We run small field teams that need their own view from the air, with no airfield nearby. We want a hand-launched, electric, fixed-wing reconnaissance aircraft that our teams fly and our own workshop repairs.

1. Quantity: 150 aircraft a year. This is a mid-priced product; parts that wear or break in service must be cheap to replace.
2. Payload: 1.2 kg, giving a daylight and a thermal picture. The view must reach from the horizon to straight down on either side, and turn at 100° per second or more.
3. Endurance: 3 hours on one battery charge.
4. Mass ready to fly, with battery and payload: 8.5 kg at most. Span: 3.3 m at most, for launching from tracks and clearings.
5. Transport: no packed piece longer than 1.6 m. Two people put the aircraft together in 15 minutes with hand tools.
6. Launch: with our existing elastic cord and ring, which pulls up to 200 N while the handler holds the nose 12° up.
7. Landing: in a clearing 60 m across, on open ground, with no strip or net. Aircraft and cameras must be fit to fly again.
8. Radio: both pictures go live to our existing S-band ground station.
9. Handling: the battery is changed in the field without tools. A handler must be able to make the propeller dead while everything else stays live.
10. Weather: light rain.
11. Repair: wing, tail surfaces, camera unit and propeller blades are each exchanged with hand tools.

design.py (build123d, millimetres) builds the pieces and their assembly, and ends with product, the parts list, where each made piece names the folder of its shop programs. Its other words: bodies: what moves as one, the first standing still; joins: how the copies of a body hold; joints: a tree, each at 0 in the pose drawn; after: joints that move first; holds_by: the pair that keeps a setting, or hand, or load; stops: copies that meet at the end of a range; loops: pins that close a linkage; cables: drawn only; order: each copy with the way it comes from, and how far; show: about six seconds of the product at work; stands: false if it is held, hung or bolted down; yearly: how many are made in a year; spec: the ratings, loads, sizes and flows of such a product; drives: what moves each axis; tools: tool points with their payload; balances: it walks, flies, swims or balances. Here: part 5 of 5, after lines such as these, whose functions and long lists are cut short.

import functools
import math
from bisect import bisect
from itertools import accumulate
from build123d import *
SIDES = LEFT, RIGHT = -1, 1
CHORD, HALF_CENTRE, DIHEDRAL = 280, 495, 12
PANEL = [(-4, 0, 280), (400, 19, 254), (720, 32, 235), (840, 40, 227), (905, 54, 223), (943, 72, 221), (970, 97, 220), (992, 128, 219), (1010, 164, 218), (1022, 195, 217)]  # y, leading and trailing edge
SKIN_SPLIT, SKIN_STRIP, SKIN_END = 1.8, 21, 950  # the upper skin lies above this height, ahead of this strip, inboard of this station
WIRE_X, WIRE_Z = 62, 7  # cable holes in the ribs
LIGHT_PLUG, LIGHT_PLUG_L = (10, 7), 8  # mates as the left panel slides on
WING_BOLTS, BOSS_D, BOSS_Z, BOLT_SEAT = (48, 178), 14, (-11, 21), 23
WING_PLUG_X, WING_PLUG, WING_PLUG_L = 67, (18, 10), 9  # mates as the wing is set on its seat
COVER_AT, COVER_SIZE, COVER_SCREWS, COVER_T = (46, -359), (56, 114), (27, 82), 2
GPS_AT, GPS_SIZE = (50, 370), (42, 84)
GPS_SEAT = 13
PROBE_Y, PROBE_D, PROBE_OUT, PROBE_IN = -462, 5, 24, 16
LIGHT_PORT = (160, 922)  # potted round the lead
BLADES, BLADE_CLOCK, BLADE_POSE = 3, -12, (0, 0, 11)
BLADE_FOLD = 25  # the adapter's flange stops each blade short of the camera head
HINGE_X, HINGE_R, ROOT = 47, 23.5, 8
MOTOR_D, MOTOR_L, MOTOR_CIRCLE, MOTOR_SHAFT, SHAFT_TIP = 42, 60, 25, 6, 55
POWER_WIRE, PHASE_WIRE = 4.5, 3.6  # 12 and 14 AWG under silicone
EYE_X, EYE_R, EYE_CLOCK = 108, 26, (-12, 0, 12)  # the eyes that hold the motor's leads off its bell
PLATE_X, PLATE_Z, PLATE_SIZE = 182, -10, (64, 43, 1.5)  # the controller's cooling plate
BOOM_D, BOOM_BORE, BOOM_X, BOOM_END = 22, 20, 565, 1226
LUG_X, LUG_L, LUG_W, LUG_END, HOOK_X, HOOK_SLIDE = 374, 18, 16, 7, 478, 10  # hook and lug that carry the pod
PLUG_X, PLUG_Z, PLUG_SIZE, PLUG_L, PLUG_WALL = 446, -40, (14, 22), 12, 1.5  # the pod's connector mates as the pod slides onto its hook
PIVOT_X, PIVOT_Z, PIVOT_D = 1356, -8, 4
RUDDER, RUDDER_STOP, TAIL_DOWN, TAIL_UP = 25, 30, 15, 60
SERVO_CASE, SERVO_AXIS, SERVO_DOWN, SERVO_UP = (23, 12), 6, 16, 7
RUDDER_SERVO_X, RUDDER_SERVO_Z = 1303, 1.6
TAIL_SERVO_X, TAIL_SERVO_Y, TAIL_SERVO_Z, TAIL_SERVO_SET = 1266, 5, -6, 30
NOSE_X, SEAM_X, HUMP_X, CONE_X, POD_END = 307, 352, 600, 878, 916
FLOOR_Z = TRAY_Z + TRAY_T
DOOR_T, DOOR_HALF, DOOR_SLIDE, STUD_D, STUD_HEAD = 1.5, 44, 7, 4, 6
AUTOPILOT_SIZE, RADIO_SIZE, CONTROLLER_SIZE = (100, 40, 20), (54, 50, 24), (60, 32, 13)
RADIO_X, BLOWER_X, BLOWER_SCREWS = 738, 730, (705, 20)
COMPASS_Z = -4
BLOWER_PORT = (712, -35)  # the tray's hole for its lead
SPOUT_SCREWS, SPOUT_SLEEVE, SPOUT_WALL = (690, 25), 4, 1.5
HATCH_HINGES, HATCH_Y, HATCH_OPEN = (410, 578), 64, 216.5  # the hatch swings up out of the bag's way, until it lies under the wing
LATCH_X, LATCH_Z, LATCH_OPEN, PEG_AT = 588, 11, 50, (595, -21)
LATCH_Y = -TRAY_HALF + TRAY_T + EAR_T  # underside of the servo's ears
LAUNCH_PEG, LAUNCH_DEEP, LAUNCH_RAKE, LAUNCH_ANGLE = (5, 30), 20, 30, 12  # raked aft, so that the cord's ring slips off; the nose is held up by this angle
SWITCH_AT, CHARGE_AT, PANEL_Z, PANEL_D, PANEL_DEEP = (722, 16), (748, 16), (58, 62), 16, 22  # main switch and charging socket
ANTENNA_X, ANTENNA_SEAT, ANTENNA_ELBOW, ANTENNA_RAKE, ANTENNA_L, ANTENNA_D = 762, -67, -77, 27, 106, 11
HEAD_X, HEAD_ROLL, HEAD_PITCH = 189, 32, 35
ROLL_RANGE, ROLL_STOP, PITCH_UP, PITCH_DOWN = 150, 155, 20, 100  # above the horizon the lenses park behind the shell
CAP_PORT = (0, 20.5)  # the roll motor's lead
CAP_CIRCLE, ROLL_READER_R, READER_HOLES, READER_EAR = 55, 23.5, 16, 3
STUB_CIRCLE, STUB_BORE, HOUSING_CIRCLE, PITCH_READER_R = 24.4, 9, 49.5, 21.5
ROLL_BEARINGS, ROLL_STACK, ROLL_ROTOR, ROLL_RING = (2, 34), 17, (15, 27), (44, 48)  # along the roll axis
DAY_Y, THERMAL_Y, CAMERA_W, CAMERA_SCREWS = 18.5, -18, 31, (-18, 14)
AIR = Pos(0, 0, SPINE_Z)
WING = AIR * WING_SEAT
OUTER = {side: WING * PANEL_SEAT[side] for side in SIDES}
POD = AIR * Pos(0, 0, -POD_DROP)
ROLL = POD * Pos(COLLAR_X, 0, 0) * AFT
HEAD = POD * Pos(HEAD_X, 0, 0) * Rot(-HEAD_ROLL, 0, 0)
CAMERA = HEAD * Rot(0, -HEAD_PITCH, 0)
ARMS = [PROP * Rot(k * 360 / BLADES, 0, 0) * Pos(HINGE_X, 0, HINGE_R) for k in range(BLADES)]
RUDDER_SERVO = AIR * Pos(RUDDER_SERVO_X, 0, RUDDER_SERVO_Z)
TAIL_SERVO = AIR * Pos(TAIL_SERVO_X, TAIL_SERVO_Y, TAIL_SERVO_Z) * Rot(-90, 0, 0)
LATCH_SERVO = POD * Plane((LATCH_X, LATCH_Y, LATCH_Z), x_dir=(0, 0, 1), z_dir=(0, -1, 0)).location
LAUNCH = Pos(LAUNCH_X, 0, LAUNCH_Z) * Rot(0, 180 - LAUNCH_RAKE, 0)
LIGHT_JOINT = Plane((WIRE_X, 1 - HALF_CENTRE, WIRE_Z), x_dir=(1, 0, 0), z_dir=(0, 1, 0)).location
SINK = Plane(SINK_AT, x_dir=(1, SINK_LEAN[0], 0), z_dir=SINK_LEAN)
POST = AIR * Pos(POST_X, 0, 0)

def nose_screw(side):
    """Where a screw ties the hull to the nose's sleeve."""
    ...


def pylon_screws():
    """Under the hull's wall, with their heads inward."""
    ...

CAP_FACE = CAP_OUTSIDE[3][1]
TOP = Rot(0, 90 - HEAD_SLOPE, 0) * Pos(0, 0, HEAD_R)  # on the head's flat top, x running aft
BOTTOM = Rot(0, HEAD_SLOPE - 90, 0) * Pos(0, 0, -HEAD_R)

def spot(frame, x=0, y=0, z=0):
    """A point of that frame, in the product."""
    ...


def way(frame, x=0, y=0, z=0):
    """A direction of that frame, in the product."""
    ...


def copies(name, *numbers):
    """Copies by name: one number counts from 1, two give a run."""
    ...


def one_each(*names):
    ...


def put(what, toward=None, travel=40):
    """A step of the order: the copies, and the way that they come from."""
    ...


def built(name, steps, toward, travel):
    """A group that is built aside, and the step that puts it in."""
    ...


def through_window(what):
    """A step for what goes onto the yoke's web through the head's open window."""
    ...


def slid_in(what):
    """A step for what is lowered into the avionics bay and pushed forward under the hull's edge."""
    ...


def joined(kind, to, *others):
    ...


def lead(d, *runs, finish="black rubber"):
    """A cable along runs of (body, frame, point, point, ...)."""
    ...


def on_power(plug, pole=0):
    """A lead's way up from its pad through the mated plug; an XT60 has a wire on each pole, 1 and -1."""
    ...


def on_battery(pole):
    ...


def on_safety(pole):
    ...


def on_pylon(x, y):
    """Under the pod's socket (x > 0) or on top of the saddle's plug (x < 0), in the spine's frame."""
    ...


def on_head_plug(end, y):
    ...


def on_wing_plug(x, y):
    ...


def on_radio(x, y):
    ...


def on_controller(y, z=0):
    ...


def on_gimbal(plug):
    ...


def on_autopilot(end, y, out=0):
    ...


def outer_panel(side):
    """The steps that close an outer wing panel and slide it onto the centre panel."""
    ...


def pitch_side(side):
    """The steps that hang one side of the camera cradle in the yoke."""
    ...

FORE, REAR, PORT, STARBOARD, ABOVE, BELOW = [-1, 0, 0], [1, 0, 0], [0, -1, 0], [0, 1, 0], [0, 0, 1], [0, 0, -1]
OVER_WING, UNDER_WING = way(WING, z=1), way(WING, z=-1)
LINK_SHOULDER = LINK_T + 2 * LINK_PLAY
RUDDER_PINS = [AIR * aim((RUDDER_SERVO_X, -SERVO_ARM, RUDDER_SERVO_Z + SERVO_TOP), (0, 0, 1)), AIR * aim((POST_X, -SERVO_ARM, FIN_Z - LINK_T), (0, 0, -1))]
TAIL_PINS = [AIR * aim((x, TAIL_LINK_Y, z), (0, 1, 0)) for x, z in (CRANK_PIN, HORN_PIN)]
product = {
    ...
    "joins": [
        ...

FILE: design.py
        *joined("sew", "Rear bag sole-1", "Airbag-1", "Front bag sole-1"), *joined("sew", "Front bag top-1", "Airbag-1", "Front bag sole-1", "Nose bag top-1"),
        *joined("sew", "Nose bag sole-1", "Front bag sole-1", "Nose bag top-1"), *joined("sew", "Airbag-1", *copies("Vent flap", 2)),
        *joined("glue", "Bag spout-1", "Airbag-1", "Rear bag sole-1"),
        *[[held, f"Bulkhead-{k}", kind] for k in (1, 2) for held, kind in ((f"Battery pad-{k}", "glue"), ("Battery-1", "snap"))], ["Battery plug frame-1", "Bulkhead-2", "glue"],
        *joined("press", "Bulkhead-1", *copies("Bulkhead insert", 3)), *joined("press", "Bulkhead-2", *copies("Bulkhead insert", 4, 5)),
        ["Autopilot-1", "Autopilot deck-1", "glue"],
        *joined("glue", "Belly cover-1", *copies("Hatch leaf", 2), "Latch catch-1", "Antenna seat-1", "Antenna backing-1"),
        ["Latch peg-1", "Latch catch-1", "glue"], ["Antenna foot-1", "Antenna seat-1", "glue"],
        ["Collar dowel-1", "Roll base-1", "press"], ["Rear roll bearing inner-1", "Roll shaft-1", "press"],
        *joined("glue", "Roll base-1", "Front roll bearing outer-1", "Roll stator-1"),
        *joined("glue", "Roll cap-1", "Rear roll bearing outer-1", "Cap grommet-1"),
        *joined("glue", "Roll shaft-1", "Front roll bearing inner-1", "Roll rotor-1", "Roll encoder ring-1"),
        ["Roll circlip-1", "Roll shaft-1", "snap"],
        *[join for k, name in ((1, "Motor"), (2, "Encoder")) for join in ([f"Pitch bearing outer-{k}", f"{name} housing-1", "glue"], [f"Pitch bearing inner-{k}", f"{name} shaft-1", "press"])],
        ["Pitch stator-1", "Motor housing-1", "glue"], ["Pitch rotor-1", "Motor shaft-1", "glue"], ["Pitch encoder ring-1", "Encoder shaft-1", "glue"],
        ["Gyro-1", "Camera cradle-1", "glue"], ["Heat sink-1", "Left cheek-1", "glue"],
        *joined("glue", "Head shell-1", "Window frame-1", "Purge nut-1"), *joined("glue", "Window frame-1", "Day window-1", "Thermal window-1"),
    ],
    "joints": [
        {"name": "propeller", "type": "hinge", "on": "airframe", "moves": "propeller", "at": spot(AIR, HINGE_X), "axis": FORE},
        # Spin opens the blades and the air folds them, as far as the adapter's flange
        *[{"name": f"fold {k}", "type": "hinge", "on": "propeller", "moves": f"blade {k}", "at": spot(arm), "axis": way(arm, y=1), "range": [-droop, BLADE_FOLD - droop], "holds_by": "load"} for k, (arm, droop) in enumerate(zip(ARMS, BLADE_POSE), 1)],
        {"name": "camera roll", "type": "hinge", "on": "airframe", "moves": "head", "at": spot(ROLL), "axis": REAR, "range": [HEAD_ROLL - ROLL_STOP, HEAD_ROLL + ROLL_STOP]},
        {"name": "camera pitch", "type": "hinge", "on": "head", "moves": "camera", "at": spot(HEAD), "axis": way(HEAD, y=1), "range": [HEAD_PITCH - PITCH_DOWN, HEAD_PITCH + PITCH_UP]},
        {"name": "rudder", "type": "hinge", "on": "airframe", "moves": "fin", "at": spot(POST), "axis": ABOVE, "range": [-RUDDER_STOP, RUDDER_STOP]},
        {"name": "rudder servo", "type": "hinge", "on": "airframe", "moves": "rudder crank", "at": spot(RUDDER_SERVO, z=SERVO_UP), "axis": ABOVE},
        {"name": "rudder link", "type": "hinge", "on": "rudder crank", "moves": "rudder link", "at": spot(RUDDER_PINS[0], z=LINK_SHOULDER / 2), "axis": ABOVE},
        {"name": "tailplane", "type": "hinge", "on": "airframe", "moves": "tailplane", "at": spot(AIR, PIVOT_X, 0, PIVOT_Z), "axis": PORT, "range": [-TAIL_DOWN, TAIL_UP]},
        {"name": "tail servo", "type": "hinge", "on": "airframe", "moves": "tail crank", "at": spot(TAIL_SERVO, z=SERVO_UP), "axis": PORT},
        {"name": "tail link", "type": "hinge", "on": "tail crank", "moves": "tail link", "at": spot(TAIL_PINS[0], z=LINK_SHOULDER / 2), "axis": PORT},
        {"name": "latch", "type": "hinge", "on": "airframe", "moves": "latch", "at": spot(LATCH_SERVO, z=SERVO_UP), "axis": STARBOARD, "range": [0, LATCH_OPEN]},
        # Once the latch lets go, the filling bag throws the hatch open, and bag and airflow hold it up
        {"name": "hatch", "type": "hinge", "on": "airframe", "moves": "hatch", "at": spot(POD, HATCH_HINGES[0], HATCH_Y), "axis": REAR, "range": [0, HATCH_OPEN], "after": {"latch": LATCH_OPEN}, "holds_by": "load"},
    ],
    "loops": [
        {"between": ["rudder link", "fin"], "at": spot(RUDDER_PINS[1], z=LINK_SHOULDER / 2), "axis": ABOVE},
        {"between": ["tail link", "tailplane"], "at": spot(TAIL_PINS[1], z=LINK_SHOULDER / 2), "axis": PORT},
    ],
    "stops": [{"joint": "tailplane", "at": TAIL_UP, "between": ["Hard point-1", "Left side plate-1"]}, {"joint": "hatch", "at": HATCH_OPEN, "between": ["Belly cover-1", "Centre lower skin-1"]},
              *[{"joint": "camera roll", "at": HEAD_ROLL + side * ROLL_STOP, "between": ["Collar seal-1", "Collar dowel-1"]} for side in SIDES],
              *[{"joint": "rudder", "at": side * RUDDER_STOP, "between": ["Tiller-1", "Right side plate-1"]} for side in SIDES],
              *[{"joint": f"fold {k}", "at": fold - droop, "between": [f"Blade-{k}", stop]} for k, droop in enumerate(BLADE_POSE, 1) for fold, stop in ((0, "Hub-1"), (BLADE_FOLD, "Prop adapter-1"))]],
    "drives": [
        {"joint": "propeller", "by": ["Motor stator-1", "Motor rotor-1"], "rated": 0.8, "peak": 1.35, "speed": 33600},  # 0.033 N m an ampere; standing, it takes 42 A at 4850 rpm and pulls 40 N
        {"joint": "camera roll", "by": ["Roll stator-1", "Roll rotor-1"], "rated": 0.25, "peak": 0.7, "speed": 120},
        {"joint": "camera pitch", "by": ["Pitch stator-1", "Pitch rotor-1"], "rated": 0.1, "peak": 0.28, "speed": 120},
        {"joint": "rudder", "by": ["Servo-1", "Servo arm-1"], "rated": 0.6, "peak": 1.0, "speed": 300},
        {"joint": "tailplane", "by": ["Servo-2", "Servo arm-2"], "rated": 0.75, "peak": 1.25, "speed": 300},  # its link gears it down by 1.31 or more
        {"joint": "latch", "by": ["Latch servo-1", "Latch output-1"], "rated": 0.6, "peak": 1.0, "speed": 300},
    ],
    "tools": [{"on": "Roll base-1", "at": spot(HEAD), "payload_kg": 1.2}],
    # Rails. The battery (21.6 V, 25.2 V full) reaches the power board through its blind-mate plug, and parts there into two branches with a fuse each:
    #   motor, 70 A fuse, 42 A for the launch (on a full pack the autopilot holds the throttle back), 8 A in cruise: shunt, safety plug (it cuts the propeller),
    #     pylon connector, 70 A speed controller, three phases to the motor. A fault here leaves controls, radio and airbag alive
    #   all else, 10 A fuse, 7 A at most: to the charging socket (25.2 V, 6 A), and through the main switch to these rails. With the switch off,
    #     they are all dead and the speed controller has no signal:
    #     payload, 21.6 V 3 A, resettable fuse: by the head's connector and the hollow roll shaft to the gimbal board, whose two 2.5 A bridges drive the roll and the pitch motor;
    #       that board makes 12 V for both cameras and 5 V for the gyro and both encoders; its command lead goes to the autopilot, its two video pairs to the radio
    #     servos, 6 V 5 A: through the autopilot's outputs to the latch servo and, by the pylon connector and the boom, to both tail servos (1.5 A stalled each)
    #     avionics, 5 V 1 A: autopilot and compass, and by the pylon's and the wing's connector airspeed sensor, satellite receiver and tip light
    #     radio, 12 V 1 A: modem, with its data lead to the autopilot and its coaxial lead to the antenna
    #     blower, 21.6 V 1.4 A, resettable fuse: a transistor on the power board, switched by the autopilot
    "cables": [
        # Battery, safety plug and motor
        lead(POWER_WIRE, ("airframe", POD, *on_power("battery", 1), (608, 16, 5), (596, 11, 16), (584, 6, 30), (571, 4, 39), on_battery(1)), finish="red rubber"),
        lead(POWER_WIRE, ("airframe", POD, *on_power("battery", -1), (608, 9, 5), (596, 4, 16), (584, -1, 31), (571, -3, 39), on_battery(-1))),
        lead(POWER_WIRE, ("airframe", POD, *on_power("safety", 1), (632, 6, 5), (623, 14, 11), (607, 20, 12), (595.5, 22, 17), (588, 20, 27), on_safety(1)), finish="red rubber"),
        lead(POWER_WIRE, ("airframe", POD, *on_power("safety", -1), (636, 1, 7), (631, 13, 13), (620, 23, 13), (604, 27, 13), (590, 26, 18), (582, 22, 27), on_safety(-1)), finish="red rubber"),
        lead(POWER_WIRE, ("airframe", POD, *on_power("motor", 1), (608, -11, 5), (596, -14, 16), (583, -17, 31), (568, -19, 40), (540, -17, 42), (506, -4, 35), (472, 5, 39), (459.5, 6, 46), (454.5, 7, 52.5)), ("airframe", AIR, on_pylon(6, 7.5)), finish="red rubber"),
        lead(POWER_WIRE, ("airframe", POD, *on_power("motor", -1), (608, -18, 5), (596, -20, 17), (584, -22, 31), (569, -24, 39), (539, -23, 41), (505, -17, 37), (472, -10, 38), (460, -8, 43), (454, -7, 51)), ("airframe", AIR, on_pylon(6, -7.5))),
        *[lead(POWER_WIRE, ("airframe", AIR, on_pylon(-4, side * 7.5), (438.5, side * 8, -23), (432, side * 8, -16), (421, side * 9, -12), (394, side * 9, -11), (370, side * 7, -8), (340, side * 3, -2), (312, side * 3, -1), (260, side * 4, -1), on_controller(side * 6)), finish=colour)
          for side, colour in ((RIGHT, "red rubber"), (LEFT, "black rubber"))],
        *[lead(PHASE_WIRE, ("airframe", AIR, (PLATE_X - 24, -turn / 2, PLATE_Z + PLATE_SIZE[2] + CONTROLLER_SIZE[2])), ("airframe", AIR * Rot(turn, 0, 0), (154, -turn / 4, 13), (145, -turn / 12, 22), (132, 0, EYE_R - 0.5), (120, 0, EYE_R), (EYE_X, 0, EYE_R), (96, 0, EYE_R), (87, 0, EYE_R - 1), (80, 0, MOTOR_D / 2))) for turn in EYE_CLOCK],
        # Main switch, charging socket and the units in the pod
        lead(4, ("airframe", POD, *on_power("switch"), (649, 32, -5), (664, 30, 4), (694, 27, 11), (711, 24, 18), (719, 19, 29), (*SWITCH_AT, PANEL_Z[1] - PANEL_DEEP))),
        lead(4, ("airframe", POD, *on_power("switch"), (644.5, 31, -1), (658, 27, 11), (694, 22, 11), (729, 25, 13), (744, 21, 25), (*CHARGE_AT, PANEL_Z[1] - PANEL_DEEP))),
        lead(4, ("airframe", POD, *on_power("autopilot"), (670.5, 29.5, -9.5), (686, 20, -2), (711.5, 12, -3), (722, 9, 6), (720, 8, 20), on_autopilot(1, 10))),
        lead(3, ("airframe", POD, *on_power("radio"), (697, 20, -8.5), (704, 19, -5), (712, 18, -6.5), on_radio(-19, 18))),
        lead(2.5, ("airframe", POD, on_autopilot(1, -10), (713, -10, 25), (721, -10, 14), (724, -10, 0), on_radio(-14, -10))),
        lead(2, ("airframe", POD, on_autopilot(1, 0), (760, 0, 22), (840, 0, 5), (CONE_X - 1, 0, COMPASS_Z + 2.5))),
        lead(2, ("airframe", POD, on_autopilot(-1, 0), (593, -2, 26), (588, -9, 19), (587, -18, 12), (LATCH_X, LATCH_Y + SERVO_DOWN, 8))),
        lead(2.5, ("airframe", POD, *on_power("blower"), (696, -22, -10), (704, -28, -10), (710, -34, -19), (*BLOWER_PORT, FLOOR_Z), (714, -34, -42), (720, -30, -47.5), (BLOWER_X - 4, -24.7, -49))),
        lead(2.5, ("airframe", POD, (RADIO_X + RADIO_SIZE[0] / 2 + 4, 0, -22), (778, 10, -14), (779, 28, 4), (750, 38, 17), (721, 47.5, 22), (704, 50.5, 13), (702, 52, -2), (718, 51, -9)), ("hatch", POD, (764, 51, -6), (779, 43, -20), (776, 18, -30), (764, 2, -45.5), (ANTENNA_X, 0, -50), (ANTENNA_X, 0, ANTENNA_SEAT + 10))),
        # From the pod through the pylon to the speed controller, the tail and the wing
        lead(5, ("airframe", POD, on_autopilot(-1, -10), (587, -11, 33), (571, -12, 39), (545, -12, 43), (510, -5, 42), (475, -2, 38), (464, -1, 42), (455.5, 0, 54.5)), ("airframe", AIR, on_pylon(6, 0))),
        lead(2, ("airframe", AIR, on_pylon(-9, 3), (437, 4, -22), (433, 6, -12), (422, 9, -7), (394, 10, -7), (370, 6, -3), (340, 1, 3), (312, 0, 3), (260, 0, 3), on_controller(0, 2))),
        lead(2.5, ("airframe", AIR, on_pylon(-4, -2.5), (443, -3, -22), (451, -4, -14), (470, -7, -12), (505, -9, -12), (525, -8, -12), (535, -6, -7), (548, -2, -2), (BOOM_X, -1.5, 0), (BOOM_END - 60, -1.5, 0), (BOOM_END - 10, -3.5, -1), (1227, -4, -3), (1234, -6, -6), (1242, -8, -10), (1250, -8, -14), (1272, -7, -14), (1280, -4, -13), (RUDDER_SERVO_X - 17, -1, -12))),
        lead(2.5, ("airframe", AIR, on_pylon(-4, 2.5), (443, 3, -22), (451, 4, -14), (470, 7, -12), (505, 10, -12), (525, 9, -12), (536, 5, -7), (548, 2, -2), (BOOM_X, 1.5, 0), (BOOM_END - 60, 1.5, 0), (BOOM_END - 10, -0.5, -1), (1226, -2, 0), (1234, -5, -2), (1241, -6, -4), (TAIL_SERVO_X - 17, -6.5, -6))),
        lead(3, ("airframe", AIR, on_pylon(-9, -1), (436, -1, -20), (432, 0, -12)), ("airframe", WING, (WING_PLUG_X + WING_PLUG[0] / 2, 0, BOSS_Z[0] - 5))),
        lead(2.5, ("airframe", WING, on_wing_plug(-3, -2), (64, -6, 3), (64, -11, 6), (63, -22, 7), (62, -45, 4), (56, -270, 0), (COVER_AT[0], -295, -2), (COVER_AT[0], -315, -2), (COVER_AT[0], COVER_AT[1] + 20, -1))),
        lead(2.5, ("airframe", WING, on_wing_plug(-3, 2), (64, 6, 2), (64, 12, 5), (63, 22, 7), (62, 45, 7), (54, 320, 7), (GPS_AT[0], GPS_AT[1] - 14, GPS_SEAT - 4))),
        lead(1.5, ("airframe", WING, on_wing_plug(3, -2), (69, -5, 3), (68, -11, 7), (67, -22, 9), (65, -50, 8), (WIRE_X, 40 - HALF_CENTRE, WIRE_Z), (WIRE_X, 1 + LIGHT_PLUG_L - HALF_CENTRE, WIRE_Z))),
        lead(1.5, ("airframe", WING * LIGHT_JOINT, (0, 0, -LIGHT_PLUG_L)),
             ("airframe", OUTER[LEFT], (62, -30, 6), (68, -500, 5), (72, -790, 4), (95, -840, 4), (152, -908, 2), (157, -917, 5), (LIGHT_PORT[0], -LIGHT_PORT[1], 9.5), (162, -926, 11.5), (167, -936, 11), (186, -990, 7.5), (203, -1015, 4.3), (207, -PANEL[-1][0] - 1, 2.5))),
        # The pitot probe's hose
        lead(3, ("airframe", WING, (PROBE_IN, PROBE_Y, SKIN_SPLIT), (28, PROBE_Y + 2, 1), (42, -445, -1), (COVER_AT[0], -422, -2), (COVER_AT[0], -405, -2), (COVER_AT[0], COVER_AT[1] - 20, -1)), finish="clear"),
        # Supply, commands and video to the head's connector, and on through the roll shaft
        lead(3, ("airframe", POD, *on_power("gimbal"), (687, 1, -7), (673, 9, -1), (650, 22, 0), (620, 27, -1), (597, 30, 6), (584, 29, 23), (570, 26, 39), (545, 23, 40), (500, 19, 36), (450, 12, 38), (425, 8, 40), on_head_plug(1, 6))),
        lead(2.5, ("airframe", POD, on_autopilot(-1, 10), (588, 11, 32), (572, 12, 37), (548, 13, 39), (500, 12, 35), (450, 4, 37), (425, 1, 40), on_head_plug(1, 0))),
        lead(3, ("airframe", POD, on_head_plug(1, -6), (425, -8, 40), (450, -13, 38), (500, -25, 36), (545, -28, 39), (572, -28, 38), (600, -27, 30), (640, -26, 25), (701, -23, 24), (722, -20, 10), (728, -19, -1), on_radio(-8, -18))),
        *[lead(3, ("airframe", POD, on_head_plug(-1, y), (373, y, 42), (360, y, 41), (349, y, 33), (345, y, 16), (341, y, 7), (332, y, 2.5)),
               ("head", HEAD, (120, y, 2), (84, y, 0.5), (72, y, -0.5), (64, y, -1), (57, y, 2), (54, y, 9), (57, y, 16), (64, y, 19), on_gimbal("supply"))) for y in (-3.2, 0, 3.2)],
        # In the head
        lead(2, ("head", HEAD, on_gimbal("roll motor"), (66, -8, -18), (60, -7, -15.5), (58, -5, -10.5), (61, -3, -5.5), (68, -2, -3.5), (80, -2, -3), (100, -3, -3)), ("airframe", ROLL, (1, 2, 45), (0, 6, 54), (0, 14, 56), (0, 20.5, 50), (*CAP_PORT, CAP_FACE + 4), (*CAP_PORT, ROLL_STACK + 12))),
        lead(2, ("head", HEAD, on_gimbal("roll encoder"), (65, 6, -19), (59.5, 5, -16.5), (57.5, 4, -11), (60.5, 3, -5.5), (69.5, 1.5, -3), (80, 2, -3), (100, 3, -4)), ("airframe", ROLL, (3, -1, 46), (6, 0, 53), (13, 0, 56), (19, 0, 54.5), (ROLL_READER_R, 0, CAP_FACE + 13))),
        lead(2.5, ("head", HEAD, on_gimbal("pitch motor"), (68, -33, 7), (60, -38, 7), (50, -49, 7), (33, -63, 9), (23, -68, 10), (12, -67, 9))),
        lead(2, ("head", HEAD, on_gimbal("pitch encoder"), (68, 33, 8), (60, 38, 6), (48, 49, 3), (36, 54, 0), (PITCH_READER_R + 4.5, 54, 0))),
        lead(2.5, ("head", HEAD, on_gimbal("thermal"), (69, -34, -7), (61, -39, -6), (48, -50, -3), (28, -65, 2), (19, -70, 2), (10, -71, 1), (3, -68, 1), (-1, -61, 0)), ("camera", CAMERA, (0, -42, 1), (0, THERMAL_Y - CAMERA_W / 2, 0))),
        lead(2.5, ("head", HEAD, on_gimbal("day"), (69, 34, -7), (60, 39, -9), (46, 51, -11), (26, 63, -9), (11, 65, -3), (3, 63, -1), (-1, 56, 1)), ("camera", CAMERA, (0, 42, 1), (0, DAY_Y + CAMERA_W / 2, 0))),
        lead(1.5, ("camera", CAMERA, (24, 8, -12), (33, 5, -14), (37, 2, -22), (32, 0, -28), (11, 0, -28))),
    ],
    "order": [
        put("Saddle-1"), put(copies("Keel", 2), ABOVE), put(copies("Wing insert", 2), OVER_WING), put("Wing socket-1", OVER_WING), put("Pylon plug-1", REAR, 14), put("Boom-1", REAR, 100),
        *built("tail", [
            put("Tail block-1"), put("Fin bush-1", BELOW), put("Fin bush-2", ABOVE),
            put(["Servo-1", "Servo arm-1"], ABOVE), put(copies("Servo screw", 2), ABOVE),
            put("Left side plate-1", PORT), put(copies("Side screw", 3), PORT),
            put("Right side plate-1", STARBOARD), put(copies("Side screw", 4, 6), STARBOARD),
            put(["Servo-2", "Servo arm-2"], STARBOARD), put(copies("Servo screw", 3, 4), STARBOARD),
            *built("cradle", [put("Tail cradle-1"), put("Pivot bush-1", PORT), put("Pivot bush-2", STARBOARD)], REAR, 60),
            put("Horn post-1", STARBOARD), {"put": ["Horn nut-1"], "path": [[0, -7, 0], [0, 0, -30]]}, put("Pivot pin-1", PORT), put(copies("Pivot clip", 2), BELOW, 20),
            put("Tailplane link-1", STARBOARD), put(["Link screw-3", "Horn screw-1"], STARBOARD),
            *built("fin", [put("Fin spar-1"), put("Fin-1", ABOVE, 120), put("Fin post-1", BELOW), put("Tiller-1", BELOW, 60), put("Rudder link-1", BELOW), put("Link screw-2", BELOW)], ABOVE, 60),
            put("Link screw-1", ABOVE), put("Fin collar-1", BELOW), put("Collar set screw-1", FORE),
        ], REAR, 70),
        *built("tailplane", [put("Tail spar-1"), put("Tailplane-1", ABOVE), put("Tail strip-1", BELOW), *built("hard point", [put("Hard point-1"), put(copies("Tail insert", 2), BELOW)], ABOVE, 40)], ABOVE, 60),
        put(["Tail screw-1", "Thumb screw-1"], BELOW),
        *built("nacelle", [
            put("Nacelle-1"), put("Nacelle grommet-1", REAR), put("Nacelle seal-1", REAR),
            *built("controller", [put("Cooling plate-1"), put("Speed controller-1", ABOVE)], FORE, 100),
            put("Cowl-1", FORE),
            *built("motor", [put(["Motor stator-1", "Motor rotor-1"]), put("Firewall-1", FORE), put(copies("Motor screw", 4), FORE)], FORE, 70),
            put(copies("Firewall screw", 4), FORE),
        ], FORE, 50),
        put("Nacelle screw-1", BELOW), put("Nacelle screw-2", ABOVE),
        {"group": "pod", "steps": [
            put("Pod hull-1"), *built("pylon", [put("Pylon-1"), put("Pod insert-1", STARBOARD), {"put": ["Pylon socket-1"], "path": [[-PLUG_L - 1, 0, 0], [0, 0, 40]]}], ABOVE, 30),
            *(put(f"Pylon screw-{k}", way(place, z=1), 15) for k, place in enumerate(pylon_screws(), 1)), put("Head socket-1", BELOW, 60), put(copies("Hatch hinge", 2), STARBOARD),
            *built("nose", [put("Pod nose-1"), put(copies("Nose insert", 2), REAR), *(put(f"Sleeve insert-{k}", way(nose_screw(side), z=1)) for k, side in enumerate(SIDES, 1)), put("Launch peg-1", way(LAUNCH, z=1))], BELOW, 70),
            *(put(f"Sleeve screw-{k}", way(nose_screw(side), z=1)) for k, side in enumerate(SIDES, 1)),
            put("Safety seat-1", ABOVE), put("Safety socket-1", ABOVE), put("Safety plug-1", ABOVE),
            *built("head", [
                put("Roll base-1"), put("Collar dowel-1", REAR), put(["Front roll bearing outer-1", "Front roll bearing inner-1"], REAR), put("Roll stator-1", REAR),
                put("Roll shaft-1", FORE, 70), put("Roll rotor-1", REAR, 50),
                *built("roll cap", [put("Roll cap-1"), put("Cap grommet-1", REAR), put(["Rear roll bearing outer-1", "Rear roll bearing inner-1"], FORE)], REAR, 40),
                put(copies("Cap screw", 4), REAR), put("Roll circlip-1", REAR), put("Roll encoder reader-1", REAR), put(copies("Roll reader screw", 2), REAR), put("Roll encoder ring-1", REAR),
                *built("yoke", [put("Head shell-1"), {"put": ["Purge nut-1"], "path": [way(HEAD, z=3), way(HEAD, y=-70)]}, put("Yoke arm-1", way(HEAD, y=-1), 60), put("Yoke arm-2", way(HEAD, y=1), 60), through_window(copies("Gimbal standoff", 4)),
                                put("Collar seal-1", REAR), put(copies("Shell screw", 4), REAR)], FORE, 40),
                through_window(copies("Yoke screw", 4)),
                through_window(["Gimbal board-1"]), through_window(copies("Gimbal board screw", 4)),
                *built("cameras", [put("Camera cradle-1"), put(["Day camera-1", "Thermal camera-1"], way(CAMERA, z=1), 60), put([*copies("Camera screw", 4), "Gyro-1"], way(CAMERA, z=-1))], way(HEAD, z=-1), 130),
                *pitch_side(LEFT), put("Pitch stator-1", way(HEAD, y=-1)), put("Pitch rotor-1", way(HEAD, y=-1)),
                *pitch_side(RIGHT), put("Pitch encoder ring-1", way(HEAD, y=1)), put("Pitch encoder reader-1", way(HEAD, y=1)), put(copies("Pitch reader screw", 2), way(HEAD, y=1)),
                *built("window", [put("Window frame-1"), *(put(pane, way(HEAD, -1, 0, -1), 60) for pane in one_each("Day window", "Thermal window"))], way(HEAD, -1, 0, -1), 60),
                put("Left cheek-1", way(HEAD, y=-1)), put("Right cheek-1", way(HEAD, y=1)), put(copies("Cheek screw", 4), way(HEAD * TOP, z=1), 12),
                put("Heat sink-1", way(HEAD * SINK.location, z=1)), put("Purge screw-1", way(HEAD * BOTTOM, z=-1)),
            ], FORE, 60),
            put(copies("Collar screw", 4), REAR), {"put": ["Head plug-1"], "path": [[-8, 0, 0], [0, 0, -60]]},

            *built("tray", [
                put("Tray-1"), put(copies("Tray standoff", 3) + copies("Long standoff", 2), STARBOARD, 20), put(copies("Tray standoff", 4, 6) + copies("Long standoff", 3, 4), PORT, 20), put(copies("Board standoff", 4), BELOW), put(["Tray grommet-1", *copies("Spout nut", 2)], ABOVE),
                *(step for k, inserts in ((1, (1, 3)), (2, (4, 5))) for step in built(f"bulkhead {k}", [put(f"Bulkhead-{k}"), put([*copies("Bulkhead insert", *inserts), f"Battery pad-{k}"], BELOW, 10)], ABOVE, 60)),
                put(["Battery plug-1", "Battery plug frame-1"], ABOVE), put(copies("Door stud", 2), BELOW),
                put("Blower-1", BELOW), put(copies("Blower screw", 2), ABOVE), put("Radio-1", ABOVE, 60),
                put(["Latch servo-1", "Latch output-1"], STARBOARD, 30), put(copies("Latch servo screw", 2), PORT),
                put("Power board-1", ABOVE, 70), put(copies("Pillar", 4), ABOVE), put(copies("Isolator", 4), ABOVE),
            ], BELOW, 120),
            put(copies("Tray screw", 3), PORT), put(copies("Tray screw", 6, 8), STARBOARD), put(copies("Tie screw", 2), REAR),
            # The leads are plugged onto the open power board before the deck covers it
            slid_in("Autopilot deck-1"), put(copies("Deck screw", 4), ABOVE), slid_in("Autopilot-1"),
            {"group": "avionics cover", "steps": [put("Avionics cover-1"), put(["Main switch-1", "Charging socket-1"], ABOVE), put(copies("Panel nut", 2), BELOW), *built("tail cone", [put("Tail cone-1"), put("Compass-1", FORE)], BELOW, 30)]},
            slid_in("@avionics cover"), put(copies("Tray screw", 4, 5), PORT), put(copies("Tray screw", 9, 10), STARBOARD),
            put("Battery-1", BELOW, 100), {"put": ["Battery door-1"], "path": [[DOOR_SLIDE, 0, 0], [0, 0, -40]]}, put(copies("Door screw", 2), BELOW),
            {"group": "bag", "steps": [put("Airbag-1"), put("Rear bag sole-1", REAR, 320), put("Front bag sole-1", FORE, 320), put("Front bag top-1", FORE, 320), put("Nose bag top-1", FORE, 320), put("Nose bag sole-1", FORE, 320), put(copies("Vent flap", 2), FORE, 260), put("Bag spout-1", REAR)]},
            {"put": ["@bag"], "path": [[-SPOUT_SLEEVE - 1, 0, 0], [0, 0, -60]]}, put([*copies("Spout screw", 2), "Bag stud-1"], BELOW),
            *built("hatch", [
                put("Belly cover-1"), put(copies("Hatch leaf", 2), STARBOARD), put("Latch catch-1", PORT), put("Antenna seat-1", BELOW), put("Antenna backing-1", ABOVE), put(copies("Seat screw", 2), BELOW),
                put(one_each("Antenna foot", "Antenna stem", "Antenna collar", "Antenna radome"), BELOW),
            ], BELOW, 90),
            put(copies("Hatch pin", 2), FORE), put(copies("Hatch nut", 2), REAR, 10), put("Latch hook-1", PORT), put("Hook screw-1", PORT), put("Latch peg-1", PORT),
        ]},
        {"put": ["@pod"], "path": [[HOOK_SLIDE, 0, 0], [0, 0, -80]]},
        put("Cross bolt-1", PORT, 70),
        *built("centre panel", [
            put("Centre lower skin-1"), put("Centre spar cap-1", OVER_WING), put("Centre spar-1", OVER_WING),
            *built("front block", [put("Front wing block-1"), put("Wing plug-1", UNDER_WING)], OVER_WING, 50), put("Centre spar cap-2", OVER_WING),
            *built("tube", [put("Centre tube-1"), put("Rear wing block-1", STARBOARD, 530), put("Left centre rib-1", PORT, 130), put("Right centre rib-1", STARBOARD, 130), put("Light socket-1", PORT)], OVER_WING, 50),
            put(copies("Lock insert", 2), OVER_WING),
            *built("sensor", [put("Sensor frame-1"), put([*copies("Cover insert", 4), "Airspeed sensor-1"], UNDER_WING)], UNDER_WING, 30),
            put("Pitot probe-1", OVER_WING), put("Centre upper skin-1", OVER_WING),
            *built("receiver", [put("Antenna cover-1"), put("Satellite receiver-1", UNDER_WING)], OVER_WING, 40),
            put("Sensor cover-1", UNDER_WING), put(copies("Cover screw", 4), UNDER_WING),
        ], OVER_WING, 80),
        put("Wing fairing-1", OVER_WING), put(copies("Wing bolt", 2), OVER_WING, 70),
        *outer_panel(LEFT), *outer_panel(RIGHT), put(copies("Lock screw", 2), OVER_WING),
        put("Prop collet-1", FORE), *built("adapter", [put("Prop adapter-1"), put("Hub dowel-1", FORE)], FORE, 50),
        *built("hub", [put("Hub-1"), *(step for k, arm in enumerate(ARMS, 1) for step in (put(f"Blade-{k}", way(arm, z=1)), put(f"Blade screw-{k}", way(arm, y=1)), put(f"Blade nut-{k}", way(arm, y=-1), 10)))], FORE, 40),
        put("Hub nut-1", FORE), put("Spinner-1", FORE, 70), put("Spinner screw-1", FORE),
    ],
    "show": [
        {"move": {"fold 3": -BLADE_POSE[2], "propeller": 360}, "seconds": 0.7},
        {"move": {"propeller": 1440, "camera roll": HEAD_ROLL + 60, "camera pitch": -45, "rudder": RUDDER, "tailplane": -10}, "seconds": 1.5, "steady": True},
        {"move": {"propeller": 2520, "camera roll": -60, "camera pitch": HEAD_PITCH, "rudder": -RUDDER, "tailplane": 10}, "seconds": 1.5, "steady": True},
        {"move": {"propeller": 2880, "camera roll": HEAD_ROLL - ROLL_RANGE, "rudder": 0, "latch": LATCH_OPEN}, "seconds": 1},
        {"move": {"tailplane": TAIL_UP, "hatch": HATCH_OPEN}, "seconds": 1.3},
    ],
    # The cord pulls with the nose held up, and so passes under the blades' tips; the controller brakes the propeller until the autopilot feels the cord drop
    "spec": {"grams": 7570, "size": [1470, 3000, None], "volts": 21.6, "run_hours": 3,
             "loads": [{"joint": "tailplane", "newtons": 18}, {"on": "Launch peg-1", "newtons": 200, "way": way(Rot(0, -LAUNCH_ANGLE, 0), x=-1)}]},  # the air on the raised tailplane at 16 m/s; the launching cord
}
